**Hand-over note: remote skidder for steep, empty country**

The customer logs large tracts where there is no mobile coverage and few drivers will live in camp. They want a four-wheel grapple skidder that an operator drives from a distant office by satellite. Someone on board must also be able to drive it. We expect to sell 150 a year.

**The work**
- It backs up to a felled bunch of 6.5 t, about 1 m across at the butts, with loose stems spread up to 3.2 m. The butts may lie 2.5 m behind the rear axle.
- It lifts half the bunch's weight (3,250 kg) and drags the rest to the landing.
- It climbs a 20% slope at 4 km/h with a full bunch, and travels at 19 km/h. The tyres must slip before the drive stalls.
- It pulls in stems from 35 m away with at least 80 kN.
- Its front blade pushes piles together and clears brush. The edge must reach 300 mm below wheel level.
- One tank of fuel lasts a 10 h shift.

**The ground**
- Stumps, slash and mud, with branches from above and the sides.
- At least 550 mm under the machine.
- One front wheel can climb a 600 mm stump while the other three stay down.
- The outermost tyre turns within a 7.5 m radius.

**Limits**
- Transport: at most 3.7 m wide, 3.5 m high and 19 t.
- It uses the customer's 30.5L-32 forestry tyres and 24 V service equipment.

**Safety**
- Roll-over protection to ISO 8082, lap belt to ISO 6683, and a frame lock to ISO 10570 if the frame is hinged.
- It must stop by itself if the link drops. People need a stop within reach in the cab and from the ground on both sides.

**Design reasoning**

**What the wood asks of the machine**

I allow 16.9 t for the machine. With 3.25 t of butts, the wheels carry 198 kN. On the 20% slope, gravity takes 45 kN, soft ground about 20 kN and the dragging tops about 16 kN. That makes 81 kN, or 90 kW at 4 km/h. Back-blading bends the front frame worst. At a grip of 0.7 the ground pulls the edge with 116 kN.

**1. Bend the machine in the middle**

Steered front wheels lose. For a 7.5 m circle the inner one must turn about 50 degrees, and a tyre 1,850 high and 775 wide then swings to within 0.3 m of the centre line. No engine frame fits there. A hinge midway along a 4,190 wheelbase, turning 45 degrees, puts the outer tyre on a 6.8 m radius.

- Two pins of 100 mm stand 516 apart, each in a pair of taper roller bearings.
- I estimate 313 kN on the lower pin when the blade lifts the front wheels. With at most 53 mm of lever, it bends at 84 MPa.
- Two 83/50 cylinders give 62 kNm straight ahead and 45 kNm at full lock. Scrubbing the laden rear tyres at standstill needs roughly 0.7 × 134 kN × 0.3 m = 28 kNm.

**2. Rock the front axle, not the hinge**

A hinge that also rolled would twist the steering cylinders and every hose across it. So the front axle rocks 15 degrees on two trunnions in bronze bushes, which lifts one wheel 2,555 × sin 15° = 661 mm above the other.

The axle needs a notch in each frame side, where only 192 mm of plate is left. The rocking stops, 90 × 30, also serve as bottom flanges there. Back-blading bends each side with 75 kNm, or about 123 MPa nominal.

**3. One drive line for all wheels**

Four hub motors lose: when one axle loses its grip, its half of the torque is lost. Two hydraulic motors on one transfer case send the torque to whichever axle holds.

- Two motors of 1,790 Nm, a 2:1 gear pair and 24:1 axles give 172 kNm, about 160 after losses, or 173 kN at the tyres. That is 0.88 of the laden weight, so the tyres slip first.
- The axles are rated at 45 kNm a wheel. I estimate 67 kN on a laden rear wheel, which slips at about 43 kNm. That leaves under 5% on a guessed grip, so the axle's peak rating must be settled with its maker, or a stronger axle chosen.
- At 19 km/h the motors turn at about 2,620 rpm. The 180 cc pump feeds them if they swivel back to 75 cc each, and a little further to make up leakage.
- A 194 kW diesel leaves about 126 kW at the ground, taking 65% efficiency.

**4. An arch that moves as well as the boom**

A boom on a fixed arch could reach the bunch but not bring it close. Here the 1,240 arch leans back to put the grapple 2.87 m behind the rear axle. Upright, it carries the load at 2.1 m, so the load takes 1.6 t off the front axle instead of 2.2 t.

The boom's 110/63 cylinders stand on the frame. Their pull of 268 kN on a 624 mm lever gives 167 kNm, against about 90 kNm asked. With the arch right forward, a level boom has a lever of only 466 mm, which gives 125 kNm. At 5 degrees below level, where the closed tongs touch the ground, 2 × 134 kN × 0.438 m = 117 kNm are left; 100/63 cylinders would give only 87. The tubes are 125 outside, which suits the room beside the arch, and their 7.5 wall carries 240 bar at about 190 MPa. Pushing with 228 kN, each cylinder bends its 50 mm pins at about 280 MPa and presses on its lugs with 114 MPa.

**5. A grapple that hangs free**

Rigidly held tongs would wrench the boom whenever the machine turned. Two crossed pins let the load hang plumb, and friction discs damp the swing.

- The tongs open to 3.63 m and close round a 1.2 m circle. With the tips meeting, each cylinder gives 51 kNm, or 31 kN at the tip. Wide open it gives about 36 kNm.
- A 900 Nm motor through 17:48 teeth turns the rotator with 2.4 kNm rated. A plumb load asks up to 2.2 kNm with the boom raised.

**6. Blade and winch**

The blade hangs on two box arms, with a 90/56 cylinder above each. The winch stands on the rear deck. Its rope leaves through four rollers in the arch, two upright and two level. More than about 15 degrees aside it rubs on the level rollers' lugs, and with the arch leaning far back on the upright ones', so the machine should face straight away from the load with its arch upright. Rounded guides must cover the lugs of both pairs, lest a frayed rope snap; their radius has to be worked out.

**7. Cab, signals and stops**

Two hoops of 80 × 120 × 10 tube carry a roll-over. Cameras and lamps sit flush in the roof band, the lidar hangs under the roof's front overhang, and tubes from hood to roof turn branches away. A small board holds two relays in series. A stop button, the radio stop or loss of its signal drops them, the valves centre and the parking brake's springs close. If the satellite link drops, the software must stop the machine. A frozen computer can't, so in remote driving a timer on the board also drops its relays when fresh commands cease; the delay needs testing. The cab's button stands on the console's head, about 0.5 m before the seat's middle and at shoulder height, or beside the driver when the seat is turned. I take a short arm's reach from the shoulder as 0.6 m. The shoulder rests about 0.1 m behind the seat's middle, so a short driver has none to spare and must lean forward a little, which the lap belt allows; if short drivers still miss it, the console must stand nearer. On the back wall, nearly 0.8 m behind the seat's middle at that height, a belted driver couldn't reach it. The controls and lamps draw 51 A at most from an 80 A alternator.

**8. Hoses and wires across the hinge**

Hoses run from the valve bank under the cab and cross above the upper hinge pin, five lanes a side in two layers. Outer lanes bow wider, since steering stretches them more. Only two leads cross the hinge, above the hoses and near the middle.

**Making 150 a year**

- Frames, arch, boom, blade and grapple: S355 plate, laser-cut, bent where needed and welded. Castings would need patterns for each large part. The main pins' seats are bored in line after welding.
- Hoods, tanks and cab walls: S235 sheet, cut and bent.
- Pins, shafts and gears: 42CrMo4, turned; gear teeth and outer splines hobbed.
- Cutting edge and tong tips: 450 HB wear steel, preheated for welding.
- Transfer case: two plates on a cut ring, sealed and dowelled.
- Bought: engine, pumps, motors, axles, cardan shafts, cylinders, winch, valves, coolers, tyres, seat and electronics.

**Assembly and service**

1. Bolt the transfer case into the front frame, then the front shaft and axle from below.
2. Join the finished rear frame with the two hinge pins, and set their bearings with shims.
3. Fit the fuel tank, engine, coolers, oil tank and batteries, and lay the hoses and wires that cab and hood will cover.
4. Lower on the trimmed cab. Four M24 bolts hold it.
5. Close the hood, then add the blade, arch, boom, grapple, winch, wheels and hanging steps.
6. Lay the other hoses and wires, fill, bleed, and try every stop.

Oil filters come out through the front belly door. Shims beside the main bosses take up welding error.

**Check against the brief**

Three needs are missed: the model that follows has no rounded guides over the fairlead's lugs, no tread between the fixed cab step and the upper one, and no stop that can be pressed from the ground without stepping between the wheels. All three hold up its release.

| Target | Verdict |
|---|---|
| Lift 3,250 kg | Met by calculation, to be tested. Boom: about 90 kNm asked, 125 given with the arch right forward and the boom level, less below level (117 at 5 degrees). Arch right back: about 130 kNm asked, of which the boom's cylinders hold about 40; its own give 122 |
| 1 m bunch, 3.2 m spread, 2.5 m reach | Met: 1.2 m, 3.63 m, 2.87 m |
| 20% slope at 4 km/h | Met by calculation, to be tested: 90 kW asked, 126 given |
| 19 km/h; tyres slip first | Met by calculation: 20 kN × 5.3 m/s = 106 kW of 126 on the level; 173 kN of drive against 0.7 × 198 = 139 kN of grip |
| 80 kN from 35 m | Met: 100 × 279 / 309 = 90 kN on the outer rope layer, taking the winch's 100 kN on the first; of 45 m, about 38 are left behind the arch with five turns on the drum |
| Edge 300 mm below wheels | Met: about 575 |
| 10 h of fuel | To be tested: at 25 l/h, 305 l lasts 12 h |
| 550 mm clearance | Not shown: 636 on unloaded tyres, under the lower hinge's bolts; that leaves 86 for the tyres to flatten. Their laden radius must come from the tyre maker; if it takes more, the hinge's cap and bolts must sit higher. The hanging cab steps reach down to 432, but yield; the customer must be asked whether they count |
| 600 mm stump; 7.5 m turn | Met: 661 mm; 6.8 m |
| Width, height, mass | Met: 3.33 m; 3.12 m with the arch leaning back and the boom level; 16.9 t |
| Tyres, 24 V | Met: DH27 × 32 rims; two 12 V batteries in series, 24 V starter |
| ISO 8082 | To be tested: estimated yield 139 kN, asked 113 |
| ISO 6683, ISO 10570 | Belt and lock bar fitted; anchorages and lock to be tested |
| Satellite driving, stops | Fitted: one button on the console, one on each side; the console button's reach and link loss to be tested. Missed from the ground: the side buttons lie about 0.7 m inside the tyres' outer faces, so one must step between the wheels to press them; they must move outward before release |

**Weak spots, accepted unless a change is named**

- The boom's 110/63 cylinders lift a quarter slower than 100/63 ones would.
- The rotator has little torque in hand with the boom high. If it stalls under a full load, it needs a larger motor.
- At the notch's corners I expect up to 259 MPa in back-blading. This needs a fatigue sum and strain gauges.
- The blade decks logs and clears brush, but can't doze at full traction. A limit on the drive with the blade down has to be worked out.
- At the ends of their strokes the boom passes the arch by only 6 mm. Welding error and pin play have to be added up; if they use that up, the boom cheeks' throats must be cut deeper.
- The lower fixed cab step is 858 mm up, higher than ISO 2867 allows. So on each side a further step hangs below it, 480 mm up and within that standard's height, on two rubber belts that yield to stumps. Stumps will tear the belts in time; four bolts hold each.
- From the fixed cab step to the upper one, 1,390 mm up, is a rise of 532 mm, where ISO 2867 allows 400. Each side needs a tread between them, about 1,120 mm up, on the step box's cover, which must be stiff enough to bear a driver.
- The cab must be lifted off for major work under it.

design.py (build123d, millimetres) builds the pieces and their assembly, and ends with product, the parts list, where each made piece names the folder of its shop programs. Its other words: bodies: what moves as one, the first standing still; joins: how the copies of a body hold; joints: a tree, each at 0 in the pose drawn; flexible: thin and springy; stops: copies that meet at the end of a range; loops: pins that close a linkage; couples: gears, screws, belts and cables; rolls: how it runs on the floor; cables: drawn only; order: each copy with the way it comes from, and how far; show: about six seconds of the product at work; along: threaded on before the wire is fixed; seat: steadied by a rider; digs: goes into the ground; in_place: wound, tied or threaded where it sits; carries: the load of its use; yearly: how many are made in a year; spec: the ratings, loads, sizes and flows of such a product; drives: what moves each axis; tools: tool points with their payload; unit: two parts of one bought reducer or screw. Part 1 of 10:

FILE: design.py
"""Teleoperated, centre-articulated grapple skidder with hydrostatic drive."""

from math import acos, asin, atan2, copysign, cos, degrees, hypot, pi, radians, sin, tan

from build123d import *


def polar(r, angle, about=(0, 0)):
    return (about[0] + r * cos(radians(angle)), about[1] + r * sin(radians(angle)))


def circle_of(d, count, start=0, about=(0, 0)):
    """Points evenly spaced on a pitch circle."""
    return [polar(d / 2, start + 360 * k / count, about) for k in range(count)]


def grid(us, vs):
    return [(u, v) for u in us for v in vs]


def both(*values):
    return [way * v for v in values for way in (-1, 1)]


def about_u(half):
    """Half an outline, completed by its image across the first axis."""
    return [*half, *[(p[0], -p[1], *p[2:]) for p in half[::-1]]]


def about_v(half):
    """Half an outline, completed by its image across the second axis."""
    return [*half, *[(-p[0], *p[1:]) for p in half[::-1]]]


def shifted(points, by):
    return [(p[0] + by[0], p[1] + by[1], *p[2:]) for p in points]


# Shop standards
XY, XZ, YZ, CUT = Plane.XY, Plane.XZ, Plane.YZ, Mode.SUBTRACT
CLEARANCE = {3: 3.4, 4: 4.5, 6: 6.6, 8: 9, 10: 11, 12: 13.5, 16: 17.5, 20: 22, 24: 26, 30: 33}  # ISO 273, medium
HEXAGON = {6: (10, 4), 8: (13, 5.3), 10: (16, 6.4), 12: (18, 7.5), 16: (24, 10), 20: (30, 12.5), 24: (36, 15), 30: (46, 18.7)}  # ISO 4017 heads; bolts are 10.9, set with thread lock
BEND_R = {4: 6, 5: 8, 6: 10, 8: 20, 10: 25, 12: 40, 15: 45}  # inside radius for each thickness
PLATE, WEB, GUARD, SKIN, SHEET, THIN = 20, 12, 10, 6, 5, 4  # plate thicknesses
JIG_D = 8.5  # holes that screw a plate down for boring
MODULE, BACKLASH = 6, 0.3  # all spur gears
SLIP, PRESS, END_PLAY = 0.2, 0.09, 1  # play of a boss in its cut hole; interference of a bush, cup or hub; play along a pin
RUBBER_GRIP, FOAM_T, FOAM_FITTED = 0.4, 6, 4  # oversize of a seal or grommet; foam seals free and squeezed
WELD_NUT = {10: (17, 8, 12.5), 12: (19, 10, 14.8)}  # DIN 929: across flats, height, hole for the pilot
GREASE_THREAD, GREASE_WAY = 10, 7  # for a nipple, and through the bush under it
PORT, RETURN_PORT, PORT_BOSS_T, ADAPTER_LENGTH = 27, 42, 22, 36  # ISO 6149 ports M27 x 2 and M42 x 2 in the tanks
PORT_HOLE, PORT_BOSS_D = {PORT: 32, RETURN_PORT: 47}, {PORT: 56, RETURN_PORT: 72}  # the hole in the tank, and the boss over it
PORT_CONE, PORT_ANGLE = {18: (19.8, 2.4), PORT: (29.4, 3.1), RETURN_PORT: (44.4, 3.1)}, 15  # ISO 6149-1: mouth and depth of the O-ring's seat
SPLINE_PLAY, RELIEF_R = 0.08, 2  # involute splines (diameter, teeth, module, flank angle) are centred on the flanks; the corners of the hob's relief
HOB_ANGLE = 25  # splines between two made pieces have the gear hob's flank angle and full depth in place of DIN 5480's stub teeth
SPLINE_ROOT, SPLINE_RELIEF, SPLINE_BORE, SPLINE_MIDDLE = 4.7, 5, 4, 2.2  # each so much under the spline's reference diameter

# Main axes: x runs rearward from the front axle
WHEELBASE, TRACK, AXLE_Z = 4190, 2555, 925
HINGE_X = WHEELBASE / 2
DECK_Z, DECK_T, BELLY_Z = 1390, 20, 700
FRAME_TOP = DECK_Z - DECK_T
BLADE_PIVOT, BLADE_RAM_BASE, BLADE_Y = (-420, 930), (-560, 1230), 561
BLADE_RAM_EYE = (-1320, 540)  # from the blade's pivot
ARCH_FOOT, ARCH_LENGTH, ARCH_LEAN, ARCH_Y = (4400, 1330), 1240, 29, 443
ARCH_RAM_BASE, ARCH_RAM_EYE = (3000, 1490), (-210, 850)  # on the frame; from the arch's foot
BOOM_RISE, BOOM_Y = 13, 276
BOOM_RAM_BASE, BOOM_RAM_EYE = (4060, 1320), (-590, 220)  # on the frame; from the boom's pivot
ROTATOR_X, SWING_Z, LINK_LENGTH = 1870, -40, 270  # from the boom's pivot
TONG_X, TONG_Y, TONG_Z = 94, 660, -530  # from the lower swing pin
STEER_EYE, STEER_BASE, STEER_Z = (1985, 340), (3145, 300), 1100
STEER_LOCK = 45

# Pins, bosses and bushes
MAIN_PIN, RAM_PIN, PIN_PLAY = 80, 50, 0.25
EYE_WIDTH, EYE_GAP = 70, 74  # a cylinder's eye, and the fork round it
NARROW = EYE_GAP + 2 * PLATE  # over such a fork, an arm or a leg
BOSS_D, BOSS_GAP, BUSH_D, BUSH_LENGTH = 150, NARROW + 8, 95, 40
BOSS_LENGTH = BOSS_GAP - END_PLAY
PIN_SHIM_D, PIN_SHIM = 140, (BOSS_LENGTH - NARROW) / 2  # packs of 0.5 to 6.5 beside a boss take up what the weldments stray
COLLAR_D, EYE_BOSS_D = 110, 90  # welded into a fork and then bored in line
WIDE = BOSS_GAP + 2 * PLATE  # over a fork round a boss
LUG_Y, FORK_Y = (EYE_GAP + PLATE) / 2, (BOSS_GAP + PLATE) / 2  # from a fork's middle to that of its plates
KEEPER_T, KEEPER_REACH, PIN_HEAD, PIN_TIP = 10, 40, 8, 21
FLAT_DEPTH, FLAT_WIDTH, FLAT_PLAY, FLAT_R = 6, KEEPER_T + 1, 0.25, 0.5  # two flats key each pin to its keeper
BEARING_30220, BEARING_30214, BEARING_32028 = (100, 180, 37, 29), (70, 125, 26.25, 21), (140, 210, 45, 34)  # ISO 355: bore, outside, width, cup's width

# Cylinders: bore, rod, tube, barrel's length, pin to pin closed, stroke
STEER_RAM = (83, 50, 100, 740, 880, 500)
BLADE_RAM = (90, 56, 108, 720, 1200, 380)  # it bottoms before its barrel meets the deck
ARCH_RAM = (100, 63, 120, 1000, 1140, 757)
BOOM_RAM = (110, 63, 125, 1110, 1200, 590)
TONG_RAM = (110, 63, 130, 700, 1080, 420)

# Front frame
FRAME_Y, NOSE_X, BULKHEAD_X = 500, -1535, 1770
FRAME_IN = FRAME_Y - PLATE
BEAM, ROCK = 220, 15  # the axle's square beam, and how far it rocks
STOP_Z = round(AXLE_Z + BEAM / 2 / cos(radians(ROCK)) + FRAME_IN * tan(radians(ROCK)), 1)
ROCK_STOP, ROCK_STOP_T = about_v([(375, 0), (375, 30, 20), (240, 90, 100)]), 30  # inward from the frame's side
NOTCH, NOTCH_Z, NOTCH_R = 200, STOP_Z + 10, 100  # half the opening for the axle, its top and its corners
CHIN = [(NOSE_X, FRAME_TOP), (NOSE_X, 1130), (-800, BELLY_Z)]
FRAME_SIDE = [*CHIN, (-NOTCH, BELLY_Z, 40), (-NOTCH, NOTCH_Z, NOTCH_R), (NOTCH, NOTCH_Z, NOTCH_R), (NOTCH, BELLY_Z, 40), (BULKHEAD_X, BELLY_Z), (BULKHEAD_X, FRAME_TOP)]
OUTRIGGER_X, OUTRIGGER_Y = (-900, -250), BLADE_Y + WIDE / 2
OUTRIGGER = [(OUTRIGGER_X[0], FRAME_TOP), (OUTRIGGER_X[0], 1200, 30), (-620, 1130, 60), (-540, 815, 80), (OUTRIGGER_X[1], 815, 80), (OUTRIGGER_X[1], FRAME_TOP)]
DECK = about_u([(NOSE_X, FRAME_Y), (OUTRIGGER_X[0], FRAME_Y, 5), (OUTRIGGER_X[0], OUTRIGGER_Y + 8, 10), (OUTRIGGER_X[1], OUTRIGGER_Y + 8, 20), (-110, FRAME_Y, 40), (BULKHEAD_X + PLATE, FRAME_Y)])
DECK_OPENING = about_u([(-1080, 325), (950, 325), (950, 390), (1720, 390)])
CRADLE_X, CRADLE, CRADLE_BOLT_Y = 320, (100, 100), (180, 245)  # beams over the axle's trunnions
CRADLE_Z = STOP_Z - CRADLE[1]
TRUNNION_D, TRUNNION_SEAT, TRUNNION_COLLAR, PILLOW_R = 180, 200, 238, 140
HINGE_Z, FORK_GAP, FORK_T, SLEEVE_D, HOUSING_LENGTH = (760, 1276), 128, 30, 120, 116
FORK_FACE, STAND_OUT = FORK_GAP / 2 + FORK_T, 5  # the sleeves stand out of the fork, so that head and cap clamp the bearings alone
SLEEVE_END = FORK_FACE + STAND_OUT
STEER_STOP_T, STEER_STOP_ROOT, STEER_STOP_FACE = 50, 200, (80, 180)  # the face is measured along the lower tongue's edge
STEP_Y, TREAD_LIP = 850, 42  # the upper step's slotted lip
STEP_BOX = [(990, FRAME_TOP), (990, 870), (1070, 710), (1630, 710), (BULKHEAD_X, 880), (BULKHEAD_X, FRAME_TOP)]
STEP_HOLE, STEP_HATCH, SHELF_Z = (1170, 850, 1530, 995), (1080, 1050, 1680, 1320), 1056
STEP_COVER_BOLTS, STEP_SLOTS = grid((1055, 1705), (1075, 1300)), [(1130, 745, 1280, 775), (1420, 745, 1570, 775)]
HANG_X, HANG_BOLT_X, HANG_Z, BELT = (1100, 1600), (1085, 1115, 1585, 1615), (820, 452), (60, 40, 8)  # a further step hangs on belts: their width, clamped length and thickness
BATTERY_AT, BATTERY, BATTERY_TRAY = (1380, 690), (330, 173, 215), (444, 206, 15)  # BCI group 31 at its largest
STRAP_Y, STRAP_WIDTH, STRAP_PAD, STRAP_PAD_FITTED = 50, 30, (120, 5), 4.4  # the hold-down passes beside the posts, and squeezes its pad by 12%
BATTERY_BOLTS = grid(both(BATTERY_TRAY[0] / 2 - 15), [STRAP_Y])
ISOLATOR_AT, ISOLATOR_BOLTS = (1640, 690), grid([0], both(60))
BELLY_DOOR_X, BELLY_DOOR_BOLTS = (760, 1430), grid(both(260), both(450))
TRAY_Z, VALVE_X, SERVICE_X, FILTER_X, FILTER_Y = 1160, 800, 520, 620, 225
TRAY_WINDOWS = [(390, -255, 500, -195), (390, 195, 500, 255), (655, -458, 795, -385), (435, 390, 585, 458)]  # for the filters' hoses
VALVE_BOLTS, SERVICE_BOLTS = grid([0], both(285)), grid(both(95), [0])
FILTER_BOLTS = [p for y in both(FILTER_Y) for p in shifted(SERVICE_BOLTS, (FILTER_X, y))]
ENGINE_MOUNTS, CAB_MOUNTS = grid((-760, 170), both(372)), grid((1125, 1700), both(630))
CAB_MOUNT_D, MOUNT_HOLE, MOUNT_SLEEVE, REBOUND = 110, 76, (25, 40), 30  # the cab is bolted right through its mounts and the step boxes' tops
SKIRT_HEIGHT, SKIRT_SLOT = 75, (1300, 25, 1460, 50)
COOLER_BOLTS, OIL_TANK_BOLTS = grid([-1375], both(100, 300)), grid((390, 670), both(375))
CASE_X, CASE_BOLTS = 1450, grid(both(348), (-30, 270))  # the transfer case's front face
GUIDE_D, GUIDE_WIDTH, GUIDE_HEIGHT, GUIDE_R = 16, 440, 72, 32
HOSE_HOLE, CABLE_HOLE = (-425, 1130), (1130, 1310)

# Axles, from their middle outward; the pinion points to +x
SPINDLE_Y, SPINDLE_D, HUB_D, HUB_FACE, HUB_END = 1060, 150, 370, 1170, 1480
STUD_CIRCLE, STUDS = 450, 14  # M24
SUN_D, PLANET_D, GEAR_Y = 50, 100, (1368, 1436)  # pitch sizes of the 6:1 planetary
PINION_FACE = 470
CARDAN_D, COMPANION_D, CARDAN_BOLTS = 150, 160, circle_of(130, 8, 22.5)  # ISO 7646 flange 150
SPIGOT_D, SPIGOT_HEIGHT, RECESS_DEPTH, CARDAN_HOLE = 90, 2.3, 3, 12.1  # its H7/h6 pilot and close holes
CARDAN_TUBE, YOKE_REACH, CROSS_X, EAR_R, EAR_IN, EAR_OUT = 90, 80, 200, 16, 32, 49
SLIP_D, SLIP_YOKE, SLIP_ENGAGED, SLIP_TRAVEL = 60, 300, 110, 25  # the straight shafts' slip splines, drawn plain and at half travel

# Transfer case, along z from its front face; x is the machine's y
CASE_WALL, CASE_ROOM, CASE_RIM = 25, 100, 40
CASE_LENGTH = 2 * CASE_WALL + CASE_ROOM
WHEEL_TEETH, PINION_TEETH, MOTOR_ANGLES = 54, 27, (130, 50)
CASE_CENTRES = MODULE * (WHEEL_TEETH + PINION_TEETH) / 2
WHEEL_ROOM, PINION_ROOM = 178, 104
MOTOR_SPIGOT, MOTOR_CIRCLE, MOTOR_SHAFT = 200, 250, 50  # ISO 3019-2
CARRIER_D, CARRIER_BOLTS, CARRIER_SHIM = 150, circle_of(176, 4, 45), 1
O_RING, O_RING_GROOVE, O_RING_Z = (145, 3), (2.4, 4), 12  # bore and cord; depth and width, for 20% squeeze
O_RING_LEAD = [(CARRIER_D / 2 + 3 * tan(radians(20)), 0), (CARRIER_D / 2, -3)]  # ISO 3601-2 lead-in of the carriers' bores: radius and height from the face
WASHER_D = 64  # holds a pinion on its motor's shaft
WHEEL_SEAT, SHOULDERS, WHEEL_Z = 80, (32, 118 + CARRIER_SHIM), (36, 106)
CONE_SEAT = BEARING_30214[0] + 0.03  # n6, ground
FRONT_FLANGE, REAR_FLANGE, FLANGE_LENGTH = -105, HINGE_X - CROSS_X - YOKE_REACH - CASE_X, 80
END_SHOULDERS = (FRONT_FLANGE + FLANGE_LENGTH, CASE_LENGTH + 25)
DISC_HUB = REAR_FLANGE - FLANGE_LENGTH - END_SHOULDERS[1]  # the brake disc is the rear flange's shoulder
RETAINER_D, RETAINER_T, RETAINER_DEPTH, RETAINER_BOLTS = 76, 8, 13, grid([0], both(15))  # sunk in each flange
WHEEL_KEY, MOTOR_KEY = (22, 14, 63, 9), (14, 9, 63, 5.5)  # DIN 6885: width, height, length, depth in the shaft
END_SPLINE, END_RELIEF = (65, 63, 1, HOB_ANGLE), 15  # both motors' 7.2 kNm on one flange press its flanks with 55 MPa
SHAFT_ENDS = (FRONT_FLANGE + RETAINER_DEPTH + 1, REAR_FLANGE - RETAINER_DEPTH - 1)
END_RELIEFS = [(END_SHOULDERS[0] - END_RELIEF, END_SHOULDERS[0]), (END_SHOULDERS[1], END_SHOULDERS[1] + END_RELIEF)]
END_SPLINES = [(SHAFT_ENDS[0], END_RELIEFS[0][0]), (END_RELIEFS[1][1], SHAFT_ENDS[1])]
CALIPER_BOLTS, CASE_PLUGS, PICKUP_AT = grid(both(95), [195]), [(0, -160), (200, 140)], (-206, 122)

# Rear frame
REAR_Y = ARCH_Y + WIDE / 2
REAR_IN = REAR_Y - PLATE
REAR_NOSE, REAR_BULKHEAD_X, CROSS_PLATE_X, REAR_DECK_END = 2400, 2495, (3205, 3905), 3940
PAD_T, PAD_BOLTS = 40, grid(both(160), both(70))  # the axle's seats
PAD_Z = AXLE_Z + BEAM / 2
RAIL_X, RAIL_IN = (CROSS_PLATE_X[1] + PLATE, 4220), ARCH_Y - WIDE / 2 - 12  # side, foot rib, deck and pad close to a box over the axle
CHORD_WIDTH = 44  # bottom chords carry the pads' force on past the fuel tank
REAR_SIDE = [(REAR_NOSE, FRAME_TOP), (REAR_NOSE, 1100, 40), (REAR_BULKHEAD_X, 960, 40), (3780, 960, 300), (RAIL_X[0], PAD_Z), (RAIL_X[0], PAD_Z + PAD_T), (4410, PAD_Z + PAD_T, 15), (4425, 860, 20), (4570, 860, 60), (4655, 985, 60), (4655, 1280, 40), (4470, 1440, 100), (4320, 1440, 100), (RAIL_X[1], DECK_Z), (RAIL_X[1], FRAME_TOP)]
FOOT_RIB = [(RAIL_X[0], PAD_Z + PAD_T), (4625, PAD_Z + PAD_T), (4625, 1260), (4505, 1260, 30), (4505, 1435, 105), (4370, 1435, 105), (RAIL_X[1], DECK_Z), (RAIL_X[1], FRAME_TOP), (RAIL_X[0], FRAME_TOP)]
KEEL_Y, BUTT_T = 400, 15  # the keels lead the hinge's forces to the deck and the cross plate
KEEL_GUSSET = [(0, 0), (140, 0), (140, 12), (50, 50, 100), (12, 170), (0, 170)]  # from the corner between bulkhead and keel
BUTT_PLATE = [(4455, 872), (4560, 872), (4640, 990), (4640, 1270)]
TUB, TUB_X, TUB_BOLTS = about_v([(REAR_Y, 1050), (REAR_Y, 930), (385, BELLY_Z)]), (2520, 3880), grid((2600, 3000, 3400, 3800), [1015])
TONGUE_T, HOUSING_D, SHOULDER = 40, 228, 8  # the hinge's bearing housings
TONGUE = [(REAR_BULKHEAD_X - HINGE_X, KEEL_Y), (REAR_BULKHEAD_X - HINGE_X - 50, KEEL_Y, 40), (-165, 110, 160)]  # from the hinge
TANK_X, TANK_SIDE, TUNNEL = (3240, 3890), [(165, 722), (360, 722), (450, 900), (450, DECK_Z)], about_v([(180, 727.02), (100, 1030)])  # 305 litres, and 10 for expansion
FILLER_HOLE, FILLER_SCREWS = 70, circle_of(110, 2)
BALANCE_X, FUEL_DRAIN_X, FUEL_PORT_UP = 0, 260, 38  # ports in the tunnel's walls, from the middle of their feet
TANK_BOLTS, FILLER_AT = grid((3280, 3565, 3850), both(480)), (3400, -330)
WINCH_X, WINCH_Z, WINCH_BOLTS = 2930, 350, grid((-220, 0, 220), both(355))
DRUM_D, DRUM_FLANGE_D, ROPE_D, ROPE_PACK_D = 260, 410, 19, 328  # the flanges stand two ropes above the pack
SUPPORT_BOLTS, SENSOR_ARM_BOLTS, SENSOR_SCREWS = grid(both(115), both(45)), grid((2425, 2465), [0]), grid(both(28), [0])
CAP_BOLTS, CAP_T, CAP_SHIM = circle_of(56, 3), 15, 2
HINGE_NIPPLE_Z, MAGNET_SEAT = 40.5, (20.5, 2)
THRUST_CAP_D, THRUST_BOLTS = 230, circle_of(184, 4, 45)  # the upper hinge sets the frames' height
FLAG_BLOCK_X, FLAG_BLOCK = -125, (40, 30, 25)  # the lower hinge floats, with its flag astride this block
LOCK_X, LOCK_Y, LOCK_BOLT, LOCK_BAR, LOCK_STOWED = (1855, 2430), 350, 30, (90, 25), (2875, 1200)  # the steering lock, on the right; its bar ends 20 from each bulkhead, clear of the welds
LOCK_HOLES = grid(both((LOCK_X[1] - LOCK_X[0]) / 2), [0])

# Engine bay
CRANK_Z, FLYWHEEL_X, ENGINE_FRONT, ENGINE_TOP, MOUNT_HEIGHT = 1560, 230, -900, 2060, 90
ENGINE_MOUNT_HEIGHT, INTAKE_HOLE = 50, 170  # the mounts snub at 4 mm; the hood stands 23 off the precleaner's neck
FAN_X, FAN_Z, FAN_D = -1040, 1800, 660
PUMP_SPIGOT, PUMP_BOLTS = 152.4, circle_of(228.6, 4, 45)  # SAE D pad
INTAKE_AT, EXHAUST_AT, STACK_Z = (-650, 60), (-280, -240), 2335
CLEANER_BOLTS, MUFFLER_BOLTS = grid((-750, -550), [-95]), grid((-220, 20), [40])
OIL_TANK_X, OIL_TANK_Y, OIL_TANK_Z = (330, 730), 331, (1830, 2260)  # 109 litres
OIL_FILLER_AT, OIL_DRAIN_AT, SUCTION_AT, RETURN_X = (560, 0), (670, 210), (570, -265), 400
SUCTION_D, SUCTION_PAD, SUCTION_BOLTS = 63, (96, 120), grid(both(25.4), both(44.45))  # SAE J518 code 61, 2 1/2 inch
SUCTION_DROP, HOSE_TAIL, SUCTION_BEND = 75, 65, 228  # a level quarter bend of hose lets the pumps move with the engine
INLET_AT, INLET_Z = [c + HOSE_TAIL + SUCTION_BEND for c in SUCTION_AT], OIL_TANK_Z[0] - WEB - SUCTION_DROP
RETURN_PORTS = grid([RETURN_X], both(FILTER_Y))
DIFFUSER_X, DIFFUSER_HEIGHT, WEIR_X, WEIR_HEIGHT = 450, 110, 510, 240  # 176 l/min leave the diffuser's slots at 0.2 m/s, and rise over the weir
LEG_FOOT, LEG_RIB_T = 68, 8  # two ribs make a channel of each of the tank's legs

# Cab
CAB_Y, FLOOR_Z, CEILING_Z, FASCIA_HEIGHT = 700, DECK_Z + MOUNT_HEIGHT + GUARD, 2920, 140
CAB_FRONT, B_PILLAR, CAB_BACK = 1000, 1860, 2190  # at the floor
FRONT_RAKE, BACK_RAKE, QUARTER_TURN = 10.5, 9.5, 28
WALL_HEIGHT = CEILING_Z - FLOOR_Z
FASCIA_Z = CEILING_Z + GUARD + FASCIA_HEIGHT / 2
ROOF_Z = CEILING_Z + GUARD + FASCIA_HEIGHT + 8
POST, POST_WALL, POST_R = (80, 120), 10, 20  # the roll-over frame's tube: two hoops yield at 139 kN sideways, and ISO 8082 asks 113
POST_Y, POST_FOOT_X = CAB_Y - SKIN - POST[1] / 2, CAB_FRONT + (SKIN + POST[0] / 2) / cos(radians(FRONT_RAKE))
BOW_X = (POST_FOOT_X - WALL_HEIGHT * tan(radians(FRONT_RAKE)), B_PILLAR - 10 - POST[0] / 2)  # the bows lie over the posts, inside the roof
FLOOR = about_u([(CAB_FRONT - 15, CAB_Y + 6), (B_PILLAR + 2, CAB_Y + 6), (CAB_BACK + 20, 520)])
ROOF = [(545, 625), (780, 720), (1865, 720), (2490, 388)]
ROOF_PAD = 60  # tapped pads under the roof plate's bolts
ROOF_BOLTS = grid(BOW_X, both(660)) + grid([ROOF[0][0] + ROOF_PAD / 2], both(440)) + grid([ROOF[-1][0] - ROOF_PAD / 2], both(340))
DOORWAY, DOOR_LAP, DOOR_GAP = [(1090, 1570), (1750, 1570), (1750, 2875), (848, 2875)], 25, FOAM_FITTED
DOOR_WINDOW = [(1135, 1965), (1695, 1965), (1695, 2835), (930, 2835)]
QUARTER_WINDOW = [(85, 2130), (400, 2130), (535, 2850), (85, 2850)]  # along the quarter panel
WINDSCREEN = about_v([(450, 930), (525, 170), (605, 170), (605, 1385)])  # up the front wall
BACK_WINDOW = about_v([(390, 650), (330, 1375)])  # up the back wall
PANE_T, PANE_LAP, PANE_R, BEZEL_T = 12, 40, 20, 3
PANE_Y, BEZEL_Y, GLAZING_T = FOAM_FITTED + PANE_T / 2, FOAM_FITTED + PANE_T + BEZEL_T / 2, FOAM_FITTED + PANE_T + BEZEL_T  # off the wall
SCREEN_MESH, SCREEN_BAR = (56, 108), 5
DOOR_AXIS, DOOR_HINGE_Z, DOOR_HEEL, LATCH_AT = (1810, 28), (2010, 2750), (22, -33), (1115, 1760)  # the axis stands 28 off the wall
DOOR_SWING = degrees(asin(DOOR_AXIS[1] / hypot(*DOOR_HEEL)) - atan2(DOOR_HEEL[1], DOOR_HEEL[0]))
RAIL_D, RAIL_LENGTH, RAIL_HEIGHT, RAIL_R = 22, 740, 85, 35
FRONT_RAIL_AT, DOOR_RAIL_AT = (945, 1930), (28, 1930)  # a rail on either side of the door; the second is along the quarter panel
CAMERA_D, CAMERA_SCREWS, LAMP_SIZE, LAMP_SCREWS = 36, grid(both(34), [0]), (170, 76), grid(both(102), [0])
FRONT_CAMERAS, FRONT_LAMPS, BACK_CAMERAS, SIDE_CAMERA_X, QUARTER_LAMP = both(55), both(270), both(250), 1700, 440
LIDAR_AT, ANTENNA_AT, GPS_AT = (625, 0), (1150, 0), (1950, 0)
LIDAR_SCREWS, ANTENNA_SCREWS, GPS_SCREWS = grid([0], both(70)), grid(both(200), both(270)), grid([0], both(72))
SEAT_X, SEAT_HEIGHT, SEAT_BOLTS, CONSOLE_X, CONSOLE_BOLTS = 1560, 200, grid(both(130), both(130)), 1130, grid([0], both(105))
BELT_ANCHOR, BELT_WIDTH, SEAT_Y = (60, 62), 75, 240  # ISO 6683 lap belt, bolted to the seat's frame
COMPUTER_AT, CONTROLLER_AT, CONVERTER_AT, GATEWAY_AT, IMU_AT = (2010, 330), (2010, -330), (2010, 110), (2010, -110), (1790, 300)
BOX_BOLTS, SMALL_BOX_BOLTS, EXTINGUISHER_AT = grid(both(125), [0]), grid(both(50), [0]), (1805, -485)
FLOOR_GLAND, CEILING_GLANDS = (1790, -150, 1860, 150), grid([1905], both(600))
STEP_STOP_AT, STOP_LEAD_Y, RECEIVER_AT = (1085, 945), 780, (1790, 420)  # on both step boxes; the radio stop
AIRCON_UP, AIRCON_SIZE, AIRCON_BOLTS = 440, (660, 270, 150), grid(both(355), both(85))  # on the back wall
AIRCON_COVER, AIRCON_COVER_BOLTS = (770, 290, 170), grid(both(412), both(110))  # inside sizes
WIPER_UP, WIPER_SWEEP, WIPER_SCREWS = (1335, 1325), (160, 110), grid(both(35), [0])  # front and back
# Where each lead passes the floor's grommet, and its diameter
FLOOR_WAYS = {
    "supply": (1850, 125, 10), "engine": (1835, 105, 8), "pumps": (1820, 85, 8), "valve bank": (1805, 65, 12), "brake valve": (1820, -90, 8), "oil level": (1835, -60, 6),
    "right motor": (1822, 12, 6), "left motor": (1814, 4, 6), "parking brake": (1806, -4, 6), "speed pickup": (1798, -12, 6),
    "steering angle": (1850, 0, 6), "fuel level": (1850, -22, 6), "stops": (1805, -120, 6),
}
BOARD_T, GROMMET_Y = 1.6, 24
BOARD_SIZE, BOARD_SCREWS, BOARD_Z, LID_SCREWS = (130, 90), grid(both(60), both(40)), 12, grid(both(88), both(53))

# Hood; heights on its sides are measured up the slope from the deck
HOOD_Y, HOOD_LEAN, HOOD_SIDE, HOOD_TOP, CROWN_Y = 495, 5, 920, 2360, 330
HOOD_X, COWL_GAP = (-920, 440), 30
FOOT, FOOT_BOLT = 72, 50  # the sides' flange on the deck
NOSE_FEET, HOOD_FEET, COWL_FEET = [-1460, -980], [-620, -90, 300], [510, 900]
NOSE_HEIGHT, NOSE_VENT = (835, 915), (-1170, 380, -1000, 740)
BAFFLE_X, BAFFLE_WINDOW = -1240, (384, 804)  # half width and height round the coolers
HOOD_TOP_BOLTS = grid(range(-860, 400, 310), [880])
ENGINE_DOOR_X, ENGINE_PANEL, ENGINE_PANEL_BOLTS = (-575, 95), (-325, 40, 325, 510), grid(both(305), (90, 460))  # bolted panels behind the tyre; hinged doors swing out above it
ENGINE_HATCH, HATCH_HINGES, HATCH_LATCH_AT, LATCH_GASKET = [(-283, 545), (215, 545), (215, 810), (-283, 810)], grid([275], (590, 765)), (-223, 680), SKIN - SHEET
FRONT_DOOR_VENTS, FRONT_PANEL_VENTS = [(-180, 565, -20, 785), (20, 565, 200, 785)], [(-270, 120, -30, 400), (20, 120, 270, 480)]
REAR_DOOR_VENTS, REAR_PANEL_VENTS = [(-180, 585, 60, 785), (100, 625, 200, 785)], [(110, 360, 270, 480), (-110, 360, 60, 480), (-270, 120, 60, 310), (110, 120, 270, 310)]
GRILLE, GRILLE_BOLTS = about_v([(410, 1430), (385, 2215)]), about_v([(385, 1470), (375, 1820), (365, 2180)])
BUFFER, HEAD_PLATE_T = (100, 40), 15  # the risers meet the cab on rubber
RISER_D, RISER_WALL, RISER_FOOT, RISER_HEAD = 90, 6, (-1000, -365, 2385), (ROOF[0][0] - SKIN - BUFFER[1] - HEAD_PLATE_T, -560, 2995)
RISER_TOP_BOLTS, RISER_FOOT_BOLTS = grid(both(-RISER_HEAD[1]), [RISER_HEAD[2] - FASCIA_Z]), grid([425], both(120, 330))
STACK_D, STACK_RISE, STACK_RUN, STACK_BEND, STACK_TURN, STACK_R = 75, 270, 600, 68, -18, 150
STACK_TIP, STACK_TIP_BEND = 240, 48  # the tip turns up, and blows over the roof

# Blade, raised, from its pivot
BLADE_WIDTH, BLADE_SEAM_Y, BLADE_BACK, HORN_Y = 2440, 975, -1400, 600
MOULDBOARD = [(-1520, 890), (-1540, 680), (-1750, 440)]
BLADE_BOX = [(-1722, 451.2), (BLADE_BACK, 250), (BLADE_BACK, 860), (-1510, 860)]
ARM_TOP, ARM_BOTTOM = [(-130, 118), (-330, 150), (BLADE_BACK + 90, 435), (BLADE_BACK, 435)], [(BLADE_BACK, 305), (BLADE_BACK + 90, 305), (-330, -115), (-130, -105)]
HORN = [(BLADE_BACK, 690), (-1310, 690, 20), (-1285, 890, 50), (-755, 770), (-750, 800), (-1460, 1000), (-1485, 860), (BLADE_BACK, 860, 35)]
EDGE_WIDTH = 150
LUG_TAIL = 200  # the cylinder's lugs run out along the arm's slope

# Arch, upright, from its foot
ARCH_TOP, ARCH_FRONT, ARCH_BACK, ARCH_SILL = 1090, -95, 120, 130  # the lintel stands back, clear of the boom's cylinders with the arch right in and the boom right down
ARCH_IN, ARCH_OUT = ARCH_Y - NARROW / 2, ARCH_Y + EYE_GAP / 2  # between the legs; between the wings
LEG_FRONT = [(-140, 1010, 60), (-280, 920, 60), (-280, 790, 60), (-140, 620, 100), (-140, 150, 100), (-110, -110, 100), (110, -110, 100)]
WING = [(150, 150, 100), (150, 1340, 70), (-40, 1340, 70), (-140, 1120, 100), *LEG_FRONT]
ARCH_WINDOW, WINDOW_R, WINDOW_RIM, SILL = (-340, 290, 340, 950), 90, 45, (150, 150, 10)
BAR, BAR_Y, SHORT_BAR_Y, CROSSBAR, CROSSBAR_Z = (50, 20), both(150, 250), both(50), (50, 25), (520, 760)
ROLLER_D, ROLLER_BORE, ROLLER_X, ROLLER_Z = 90, 55, 61, 52  # the fairlead's rollers, from the middle of its plate
FAIRLEAD_BOLT_Y, FAIRLEAD_KEEPER_BOLTS = (-100, 0, 100), grid([0], both(17))
FAIRLEAD_BOLTS = grid(FAIRLEAD_BOLT_Y, both((CROSSBAR_Z[1] - CROSSBAR_Z[0]) / 2))
LINTEL_Z = 965
ARCH_GUIDES = [(ARCH_BACK - SILL[0], ARCH_SILL + SILL[1] / 2), (ARCH_FRONT + 10, 1030)]

# Boom, level, from its pivot
HEEL_X, CHEEK_END, TIP_X, BOOM_TOP, BOOM_FLOOR, TIP_Y = -660, 250, 2050, 520, 262, 180
BOOM_UNDER, HEEL_Y, HEEL_IN = BOOM_TOP - WEB, BOOM_Y + NARROW / 2, BOOM_Y - NARROW / 2
CHEEK = [(HEEL_X, BOOM_UNDER), (HEEL_X, 155, 60), (-530, 155, 55), (-450, 250, 80), (-135, 150, 90), (-105, -105, 100), (100, -105, 100), (150, 65, 150), (CHEEK_END, 100), (CHEEK_END, BOOM_UNDER)]
BOOM_PLAN = [(CHEEK_END, HEEL_Y), (580, HEEL_Y), (1680, TIP_Y), (TIP_X, TIP_Y)]
HEEL_SLOTS = (-570, 365, -390, 465)
BOOM_BELLY = [(CHEEK_END, 100), (420, 215, 300), (TIP_X, 255)]
THROAT = [(CHEEK_END + 8, 130), (450, BOOM_FLOOR, 300), (TIP_X, BOOM_FLOOR)]
HUMP, HUMP_Y = [(1360, BOOM_TOP), (1440, BOOM_TOP), (1660, 625), (1950, 625), (TIP_X + WEB, 565), (TIP_X + WEB, 440)], 166
HUMP_BOLTS, HUMP_END_BOLTS = grid([1388], both(110)), grid(both(110), [468])

# Rotator, heights as on the boom
NECK_D, NECK_Z, BARREL_D, BARREL_BORE = 278, 183, 250, 190
ROTATOR_SEATS, YOKE_Z, YOKE_T, YOKE_FLANGE_T = (245, 460), 120, 25, 30  # the bearing cups' shoulders
CONE_BACKS = (ROTATOR_SEATS[0] - BEARING_32028[2], ROTATOR_SEATS[1] + BEARING_32028[2])
SHAFT_FLANGE_D, SHAFT_FLANGE_Z, SHAFT_FILLET, SHAFT_TOP = 276, (YOKE_Z + YOKE_FLANGE_T, NECK_Z - 3), 2, 598
YOKE_PILOT, PILOT_Z, YOKE_BOLTS = 120, 135, circle_of(220, 8)
ROTATOR_SHIM, SEAL_WIDTH, NECK_NIPPLE_Z, HUMP_NIPPLE_AT = 1, 15, 205, (1730, 0)
TAB_WASHER_T, TAB_SLOT, TAB_SLOT_Z = 1.75, (10, 8, 44, 4), SHAFT_TOP - 5  # DIN 5406 MB17, and the slot for its inner tab
RING_TEETH, DRIVER_TEETH, TEETH_Z, RING_HUB = 48, 17, (536, 576), 180
RING_SPLINE, DRIVER_SPLINE, NUT_THREAD = (90, 88, 1, HOB_ANGLE), (32, 14, 2, 30), 85  # the motor's is DIN 5480 W32 x 2 x 30 x 14: 12 and 81 MPa with the motor stalled
RING_RELIEF, RING_SPLINE_END = (CONE_BACKS[1] + 3, CONE_BACKS[1] + 25), TEETH_Z[1] - 4
DRIVER_X = ROTATOR_X - MODULE * (RING_TEETH + DRIVER_TEETH) / 2
DRIVER_BOLTS = grid(both(30), both(72))
OIL_WAYS, OIL_WAY_D, GLAND_PORTS = [(-24, 305), (24, 345)], 25, (140, 220)  # each drilling's x and height; the ports' angles
OIL_WAY_TURN, CROSS_WAY_D, OUTLET_THREAD, OUTLET_D, PORT_DEPTH = -22.5, 13, 18, 16.5, 20  # the ways leave between the bolts, by ISO 6149 ports M18 x 1.5
OUTLET_FLAT = 2  # depth of the outlets' flats in the flange's rim
GLAND_THREAD_END, NIPPLE_END = BARREL_BORE / 2 - 17, BARREL_D / 2 + 18  # from the axis
SADDLE_HEIGHT, SADDLE_Y = YOKE_Z - SWING_Z, 36

# Swing link and snubbers
LINK_T, LINK_R, LINK_PLATE = 40, 85, 230
LINK_EAR, HEAD_HOSE_Y = 126, 155  # where the tongs' hoses pass the link and enter the head
HOSE_BUSH_D, HOSE_BUSH_FLANGE, HOSE_BUSH_END, TRUMPET_WAIST, TRUMPET_R = 60, 72, 26, 28, 32
TRUMPET_MOUTH = TRUMPET_WAIST / 2 + TRUMPET_R * (1 - cos(asin(HOSE_BUSH_END / TRUMPET_R)))
CIRCLIP_T, CIRCLIP_GROOVE, CIRCLIP_Z = 2, (57, 2.15), -LINK_T / 2 - 2.3  # DIN 471 60 x 2
FRICTION_T, SPRING_T, SPRING_FITTED, CROSS_PIN = 4, 4.3, 5.7, 20  # the disc spring is 9.9 high when free: 22 kN, 1.8 MPa on the linings, 0.9 kNm
SNUBBER_SHIM, SNUBBER_SLOT, SNUBBER_BOLTS = 2, (22, 14, 56, 9), circle_of(44, 3, 60)  # the slot takes the pressure plate's tongue
LINK_FACE = BOSS_LENGTH / 2 + FRICTION_T + LINK_T
SNUBBER_END = LINK_FACE + FRICTION_T + GUARD + SPRING_FITTED

# Grapple: the head from its swing pin, a tong from its pivot
HEAD_WIDTH, TONG_BOSS = 446, 2 * TONG_X - PLATE - END_PLAY
HEAD_IN = HEAD_WIDTH / 2 - PLATE
TONG_SHIM_X = 2 * TONG_X - PLATE / 2  # a shim pack lies outside each tong and each barrel
HEAD_FLOOR_Y, HEAD_LEDGE = 450, (12, 690)  # the bottom plate stands out from the faces, and runs on under them
HEAD_FACE = about_v([(785, TONG_Z - 130, 90), (785, TONG_Z + 110, 90), (390, TONG_Z + 390, 80)])
HATCH, HATCH_BOLTS = (-150, TONG_Z - 50, 150, TONG_Z + 150), grid(both(175), (TONG_Z - 20, TONG_Z + 120))
TONG_EYE = (50, 275)
TONG_BACK = [(255, 40), (375, -640, 900), (70, -1320, 700), (-380, -1550, 450), (-560, -1532)]
TONG_THROAT = [(-500, -1413), (-290, -1325, 450), (0, -900, 700), (40, -460, 600), (-70, -185)]
TONG = [(-35, 350, 60), (140, 350, 80), (*TONG_BACK[0], 400), *TONG_BACK[1:-1], (-TONG_Y, -1522, 12), (-TONG_Y, -1480, 12), *TONG_THROAT[1:-1], (-122, -55, 120), (-100, 110, 200)]
TONG_OPEN, TONG_SHUT = 68.5, 20  # from the tips meeting

# Hoses
HOSE, LANE_Y, LANE_PITCH, LANE_Z = 20, 43, 30, (DECK_Z + 17, DECK_Z + 39)  # five lanes a side cross the hinge in two layers
BOW = 3.4  # slack at the hinge, for each mm that a lane lies farther out

# Wheels: 30.5L-32 tyres on DH27 x 32 rims
RIM_D, RIM_T, BEAD_D, FLANGE_GAP = 813, WEB, 28, 686
BEAD_TAPER, BEAD_SEAT, SEAT_BAR = 5, 80, 110  # each bead wedges on a cone of this angle and width, rolled from flat bar
LEDGE_D = round(RIM_D - 2 * BEAD_SEAT * tan(radians(BEAD_TAPER)))
LEDGES = [TRACK / 2 + y for y in both(FLANGE_GAP / 2 - BEAD_SEAT)]
RIM_FLANGE_R = round((RIM_D + SLIP + BEAD_D * (tan(radians(BEAD_TAPER)) + 1 / cos(radians(BEAD_TAPER)))) / 2, 1)
WELL_D, WELL = 680, (HUB_FACE + PLATE, LEDGES[1] - RIM_T)  # with one side down in the well, a bead passes the flange with 20 to spare
TYRE_VALVE_AT, TYRE_VALVE_HOLE, VALVE_GUARD = (0, -364), 16, (35, 3, 70)  # for a TR218A valve; the guard's tube, wall and length
TYRE_D, TYRE_WIDTH, LUGS = 2 * AXLE_Z, 775, 18
BEAD_GRIP = 1.5  # the beads are stretched onto the rim by this much a side
CARCASS = [(LEDGE_D / 2 - BEAD_GRIP, FLANGE_GAP / 2 - BEAD_SEAT - 1), (RIM_D / 2 - BEAD_GRIP, FLANGE_GAP / 2 - 1), (450, FLANGE_GAP / 2 + 1), (630, 396, 280), (808, 352), (848, 305), (878, 120)]  # radius, half width
TYRE_ROOM = [(845, 115), (817, 290), (790, 322), (630, 358), (470, 300), (RIM_D / 2 - 10, 265)]
TREAD = [(378, 725), (TYRE_WIDTH / 2, 795), (382, 876), (364, 892), (110, TYRE_D / 2 + 3)]  # half width, radius
LUG_PLAN = [(-190, -35), (-120, -35), (20, 150), (135, 400), (30, 400), (-55, 185)]


def turns(points, closed):
    """For each corner: its place, the ways in and out, and the angle that it turns to the left."""
    spots = [Vector(*p[:2]) for p in points]
    for k, spot in enumerate(spots):
        into, out = spot - spots[k - 1], spots[(k + 1) % len(spots)] - spot
        if not closed:
            into, out = (out if k == 0 else into), (into if k == len(spots) - 1 else out)
        into, out = into.normalized(), out.normalized()
        yield spot, into, out, atan2(into.cross(out).Z, into.dot(out))


def beside(points, by, closed=False):
    """The same line, moved to its left."""
    moved = []
    for p, (spot, into, out, angle) in zip(points, turns(points, closed)):
        q = spot + Vector(0, 0, 1).cross(into + out).normalized() * (by / cos(angle / 2))
        moved.append((q.X, q.Y, *[r - by * copysign(1, angle) for r in p[2:]]))
    return moved


def grown(points, by):
    return beside(points, -by * copysign(1, sum(t[3] for t in turns(points, True))), True)


def outline(points, r=0, mode=Mode.ADD, bevel=False):
    """Sketches a polygon. A point's third number rounds that corner, and r rounds the others."""
    ends, edges = [], []
    for p, (spot, into, out, angle) in zip(points, turns(points, True)):
        size = p[2] if len(p) > 2 else r
        back = size if bevel else size * tan(abs(angle) / 2)
        ends.append((spot - into * back, spot + out * back))
        if back and bevel:
            edges.append(Edge.make_line(*ends[-1]))
        elif back:
            edges.append(Edge.make_tangent_arc(ends[-1][0], into, ends[-1][1]))
    edges += [Edge.make_line(a[1], b[0]) for a, b in zip(ends, ends[1:] + ends[:1]) if (b[0] - a[1]).length > 1e-5]
    add(Face(Wire(edges)), mode=mode)


def profile(points):
    """Sketches a half section of (radius, height) to revolve. A third number chamfers that corner."""
    outline(points, bevel=True)


def strip(points, t):
    """Sketches the edge of a bent sheet that lies left of the points. A third number is a rolled radius."""
    inside = BEND_R[t]
    face = [p if len(p) > 2 or not a else (*p, inside + t * (a > 0)) for p, (*_, a) in zip(points, turns(points, False))]
    outline(face + beside(face, t)[::-1])


def panel(u0, v0, u1, v1, r=0, mode=Mode.ADD):
    outline([(u0, v0), (u1, v0), (u1, v1), (u0, v1)], r, mode)


def window(u0, v0, u1, v1, r=0):
    panel(u0, v0, u1, v1, r, CUT)


def discs(d, points=((0, 0),), mode=Mode.ADD):
    with Locations(*points):
        Circle(d / 2, mode=mode)


def holes(d, points=((0, 0),)):
    discs(d, points, CUT)


def tapped(thread, points):
    holes(thread, points)


def clear(thread, points):
    holes(CLEARANCE[thread], points)


def vents(field, size, web, mode=CUT):
    """Fills the field (u0, v0, u1, v1) with rectangular openings."""
    u0, v0, u1, v1 = field
    du, dv = size[0] + web, size[1] + web
    with Locations(((u0 + u1) / 2, (v0 + v1) / 2)):
        with GridLocations(du, dv, int((u1 - u0 + web) // du), int((v1 - v0 + web) // dv)):
            Rectangle(*size, mode=mode)


def pin_hole(d, centre, keeper):
    """A pin's bore, or the hole for a main pin's collar, and the thread for its keeper's bolt at that angle."""
    holes(COLLAR_D + SLIP if d == MAIN_PIN else d, [centre])
    tapped(12, [polar(d / 2 + KEEPER_REACH, keeper, centre)])


def keyed_bore(d, key):
    """A bore with its keyway to DIN 6885."""
    holes(d)
    window(0, -key[0] / 2, d / 2 + key[1] - key[3] + 0.4, key[0] / 2)


def teeth(count):
    """Sketches an involute spur wheel of 20 degrees, with a tooth on the first axis."""
    pitch = MODULE * count / 2
    base, root, tip = pitch * cos(radians(20)), pitch - 1.25 * MODULE, pitch + MODULE
    involute = lambda r: tan(acos(base / r)) - acos(base / r)
    flank, slope = (pi * MODULE / 2 - BACKLASH) / (2 * pitch), tan(radians(20))
    fillet = lambda r: (pitch - root) * slope / pitch - acos(root / r) + (r * r - root * root) ** 0.5 / pitch  # the path of the hob's corner
    rounding = lambda r: 0.8 / 4 ** (r - root) / r  # what the corner's radius leaves
    half = lambda r: degrees(flank + (involute(pitch) - involute(r) if r > hypot(root, (pitch - root) / slope) else fillet(r) + rounding(r)))
    radii = [root + (tip - root) * (k / 10) ** 2 for k in range(11)]
    edges = []
    for at in (360 * k / count for k in range(count)):
        rise, fall = ([polar(r, at + way * half(r)) for r in radii] for way in (-1, 1))
        edges += [Edge.make_spline([Vector(p) for p in rise]), Edge.make_three_point_arc(rise[-1], polar(tip, at), fall[-1])]
        edges += [Edge.make_spline([Vector(p) for p in fall[::-1]]), Edge.make_line(fall[0], polar(root, at + 360 / count - half(root)))]
    add(Face(Wire(edges)))


def spline_tip(size):
    """The radius over a splined shaft's teeth."""
    return size[0] / 2 - 0.1 * size[2]


def spline_flanks(size, hub=False, count=3):
    """Points on both flanks of each tooth of a splined shaft, or of each gap in its hub, in the order of the outline."""
    d, number, module, flank_angle = size
    angle, pitch = radians(flank_angle), module * number / 2
    root, tip = ((d - SPLINE_BORE) / 2, d / 2) if hub else ((d - SPLINE_ROOT) / 2, spline_tip(size))
    shift, base = (d - SPLINE_MIDDLE) / 2 - pitch, pitch * cos(angle)
    thickness = pi * module / 2 + 2 * shift * tan(angle) - (0 if hub else SPLINE_PLAY)
    involute = lambda r: tan(acos(base / r)) - acos(base / r)
    half = lambda r: degrees(thickness / (2 * pitch) + involute(pitch) - involute(r))
    radii = [root + (tip - root) * k / (count - 1) for k in range(count)]
    return [[polar(r, 360 * k / number - way * half(r)) for r in radii[::way]] for k in range(number) for way in (1, -1)]


def spline(size, hub=False, mode=CUT):
    """Sketches a splined shaft or bore."""
    flanks, edges = spline_flanks(size, hub), []
    for flank, following in zip(flanks, flanks[1:] + flanks[:1]):
        start, end = Vector(flank[-1]), Vector(following[0])
        edges += [Edge.make_three_point_arc(*flank), Edge.make_three_point_arc(start, (start + end).normalized() * start.length, end)]
    add(Face(Wire(edges)), mode=mode)


def spline_gaps(size, span, relief):
    """What is cut from a turned seat: the hob's relief, and the gaps between the teeth."""
    with BuildPart() as part:
        with BuildSketch(XY.offset(span[0] - RELIEF_R)):
            discs(size[0] + 4)
            spline(size)
        extrude(amount=span[1] - span[0] + 2 * RELIEF_R)
        with BuildSketch(XZ):
            floor, rim = (size[0] - SPLINE_RELIEF) / 2, size[0] / 2 + 1
            outline([(floor, relief[0], RELIEF_R), (rim, relief[0]), (rim, relief[1]), (floor, relief[1], RELIEF_R)])
        revolve(axis=Axis.Z)
    return part.part


def port_seat(thread):
    """The O-ring's cone and the chamfer under it, as (radius, height) from the port's face down."""
    mouth, depth = PORT_CONE[thread]
    foot = mouth / 2 - depth * tan(radians(PORT_ANGLE))
    return [(mouth / 2, 0), (foot, -depth), (thread / 2, thread / 2 - foot - depth)]


def port_recess(thread):
    seat = port_seat(thread)
    with BuildPart() as part:
        with BuildSketch(XZ):
            profile([(0, 0), *seat, (0, seat[-1][1])])
        revolve(axis=Axis.Z)
    return part.part

def block(x0, x1, y0, y1, z0, z1, r=0, mode=Mode.ADD):
    """Adds a box between its faces, with all edges rounded by r."""
    box = Solid.make_box(abs(x1 - x0), abs(y1 - y0), abs(z1 - z0), Plane((min(x0, x1), min(y0, y1), min(z0, z1))))
    add(box.fillet(r, box.edges()) if r else box, mode=mode)


def rods(d, plane, points, start, end, mode=Mode.ADD):
    """Adds cylinders that stand square on the plane, from start to end along its normal."""
    with Locations(*on(plane, points, (start + end) / 2)):
        Cylinder(d / 2, abs(end - start), mode=mode)


def on(plane, points, lift=0, way=1):
    """Places on a plane, lifted along its normal, and looking along it or against it."""
    return [plane.location * Pos(p[0], p[1], lift) * Rot(0 if way > 0 else 180, 0, 0) for p in points]


def within(frames, places):
    return [frame * place for frame in (frames if isinstance(frames, list) else [frames]) for place in places]


def pair(*places, over=Location()):
    """Places on the left side, then their images on the right. over turns a plate that isn't symmetric in its own y."""
    image = lambda v: (v.X, -v.Y, v.Z)
    return [*places, *[Plane(image(p.origin), image(p.x_dir), image(p.z_dir)).location * over for p in map(Plane, places)]]


def across(*ys):
    return [Pos(0, y, 0) for y in both(*ys)]


def spot(frame, point, y=0):
    """Where the point (x, z) of a link lies in the machine."""
    return (frame * Pos(point[0], y, point[1])).position


def pins(frame, centre, y, keeper, way=1):
    """The middles of a left and a right pin. Their keepers lie outside, or inside with way = -1."""
    return within(frame, pair(XZ.location * Pos(*centre, y) * Rot(0, 0, keeper) * Rot(0 if way > 0 else 180, 0, 0)))


def ram(base, eye, pin):
    """The places of a cylinder's barrel and rod, between two pins of that direction."""
    way = (Vector(eye) - Vector(base)).normalized()
    return [Plane(end, Vector(pin).cross(way), way).location for end in (base, eye)]


def collars(places):
    return within(places, [Pos(0, 0, z) for z in both(FORK_Y)])


def pin_shims(places):
    return within(within(places, EITHER_END), [Pos(0, 0, (BOSS_LENGTH + END_PLAY) / 2 - PIN_SHIM)])


def nipples(places, r):
    return within(places, on(YZ, [(0, 0)], r))


def keepers(places, grip):
    return within(places, [Pos(0, 0, grip / 2)])


def keeper_bolts(places, grip, d):
    return within(places, [Pos(d / 2 + KEEPER_REACH, 0, grip / 2 + KEEPER_T)])


def case_outline(rim, mode=Mode.ADD):
    """Sketches the room round the three gears, with a rim."""
    lean = MOTOR_ANGLES[1] - degrees(acos((WHEEL_ROOM - PINION_ROOM) / CASE_CENTRES))
    small, large = PINION_ROOM + rim, WHEEL_ROOM + rim
    corner = polar(small / cos(radians(90 - lean) / 2), (90 + lean) / 2, MOTORS[1])
    outline([(0, large / sin(radians(lean)), large), *about_v([(*corner, small)])], mode=mode)


def meshed(angle, wheel, pinion):
    """How far a pinion that stands at this angle from its wheel is turned from the line of centres."""
    return 180 + 180 / pinion + angle * wheel / pinion


def yoke_ears(root):
    """Two ears round a cross at the origin, which reach down to z = root."""
    for way in (-1, 1):
        block(-EAR_R, EAR_R, EAR_IN * way, EAR_OUT * way, root, 0)
        rods(46, XZ, [(0, 0)], EAR_IN * way, EAR_OUT * way)
    rods(30, XZ, [(0, 0)], -EAR_OUT, EAR_OUT, CUT)


def pane_bolts(opening):
    """One at each corner, and one in the middle of each long side."""
    corners = grown(opening, PANE_LAP / 2)
    sides = zip(corners, corners[1:] + corners[:1])
    return corners + [((a[0] + b[0]) / 2, (a[1] + b[1]) / 2) for a, b in sides if hypot(a[0] - b[0], a[1] - b[1]) > 550]


def glazed(opening, mode=CUT):
    """Sketches a window and the threads round it."""
    outline(opening, PANE_R, mode)
    discs(6, pane_bolts(opening), mode)


def camera_seats(places, mode=CUT):
    for u in places:
        discs(CAMERA_D + 1, [(u, 0)], mode)
        discs(6, shifted(CAMERA_SCREWS, (u, 0)), mode)


def lamp_seats(places, mode=CUT):
    for u in places:
        panel(u - LAMP_SIZE[0] / 2 - 1, -LAMP_SIZE[1] / 2 - 1, u + LAMP_SIZE[0] / 2 + 1, LAMP_SIZE[1] / 2 + 1, 6, mode)
        discs(6, shifted(LAMP_SCREWS, (u, 0)), mode)


def hood_section(*above):
    """Sketches a left side's edge, from its upper points down to the foot."""
    strip([*above, (0, 0), (FOOT, 0)], SHEET)


def along(start, end):
    """A place at start, in the XZ plane, whose x runs toward end."""
    return Pos(start[0], 0, start[1]) * Rot(0, -degrees(atan2(end[1] - start[1], end[0] - start[0])), 0)


# Where links, pins and cylinders stand
EITHER_END = [Location(), Rot(180, 0, 0)]
AXLES = [Pos(0, 0, AXLE_Z), Pos(WHEELBASE, 0, AXLE_Z) * Rot(0, 0, 180)]
HUBS = [Pos(x, 0, AXLE_Z) * Rot(turn, 0, 0) for x in (0, WHEELBASE) for turn in (90, -90)]
CASE = YZ.location * Pos(0, AXLE_Z, CASE_X)
MOTORS = [polar(CASE_CENTRES, angle) for angle in MOTOR_ANGLES]
MOTOR_PLACES = [CASE * Pos(*at) * Rot(0, 0, angle) for at, angle in zip(MOTORS, MOTOR_ANGLES)]
MOTOR_BEND = Pos(0, 0, -130) * Rot(0, -12, 0)
PINIONS = [place * Rot(0, 0, meshed(angle, WHEEL_TEETH, PINION_TEETH)) for place, angle in zip(MOTOR_PLACES, MOTOR_ANGLES)]
RIM_BOLTS = about_v([*[polar(WHEEL_ROOM + CASE_RIM / 2, a) for a in (-68, -25)], *[polar(PINION_ROOM + CASE_RIM / 2, a, MOTORS[1]) for a in (-22, 50)]]) + [(0, MOTORS[1][1] + PINION_ROOM + CASE_RIM / 2)]
RIM_DOWELS = about_v([polar(WHEEL_ROOM + CASE_RIM / 2, -46)])
CASE_BEARINGS = [CASE * Pos(0, 0, SHOULDERS[0] - BEARING_30214[2]), CASE * Pos(0, 0, SHOULDERS[1] + BEARING_30214[2]) * Rot(180, 0, 0)]
CARRIERS = [CASE, CASE * Pos(0, 0, CASE_LENGTH + CARRIER_SHIM) * Rot(180, 0, 0)]
COMPANIONS = [CASE * Pos(0, 0, FRONT_FLANGE), CASE * Pos(0, 0, REAR_FLANGE) * Rot(180, 0, 0)]
HINGES = [Pos(HINGE_X, 0, z) for z in HINGE_Z]
HINGE_HALVES = within(HINGES, [Location(), Rot(180, 0, 0)])
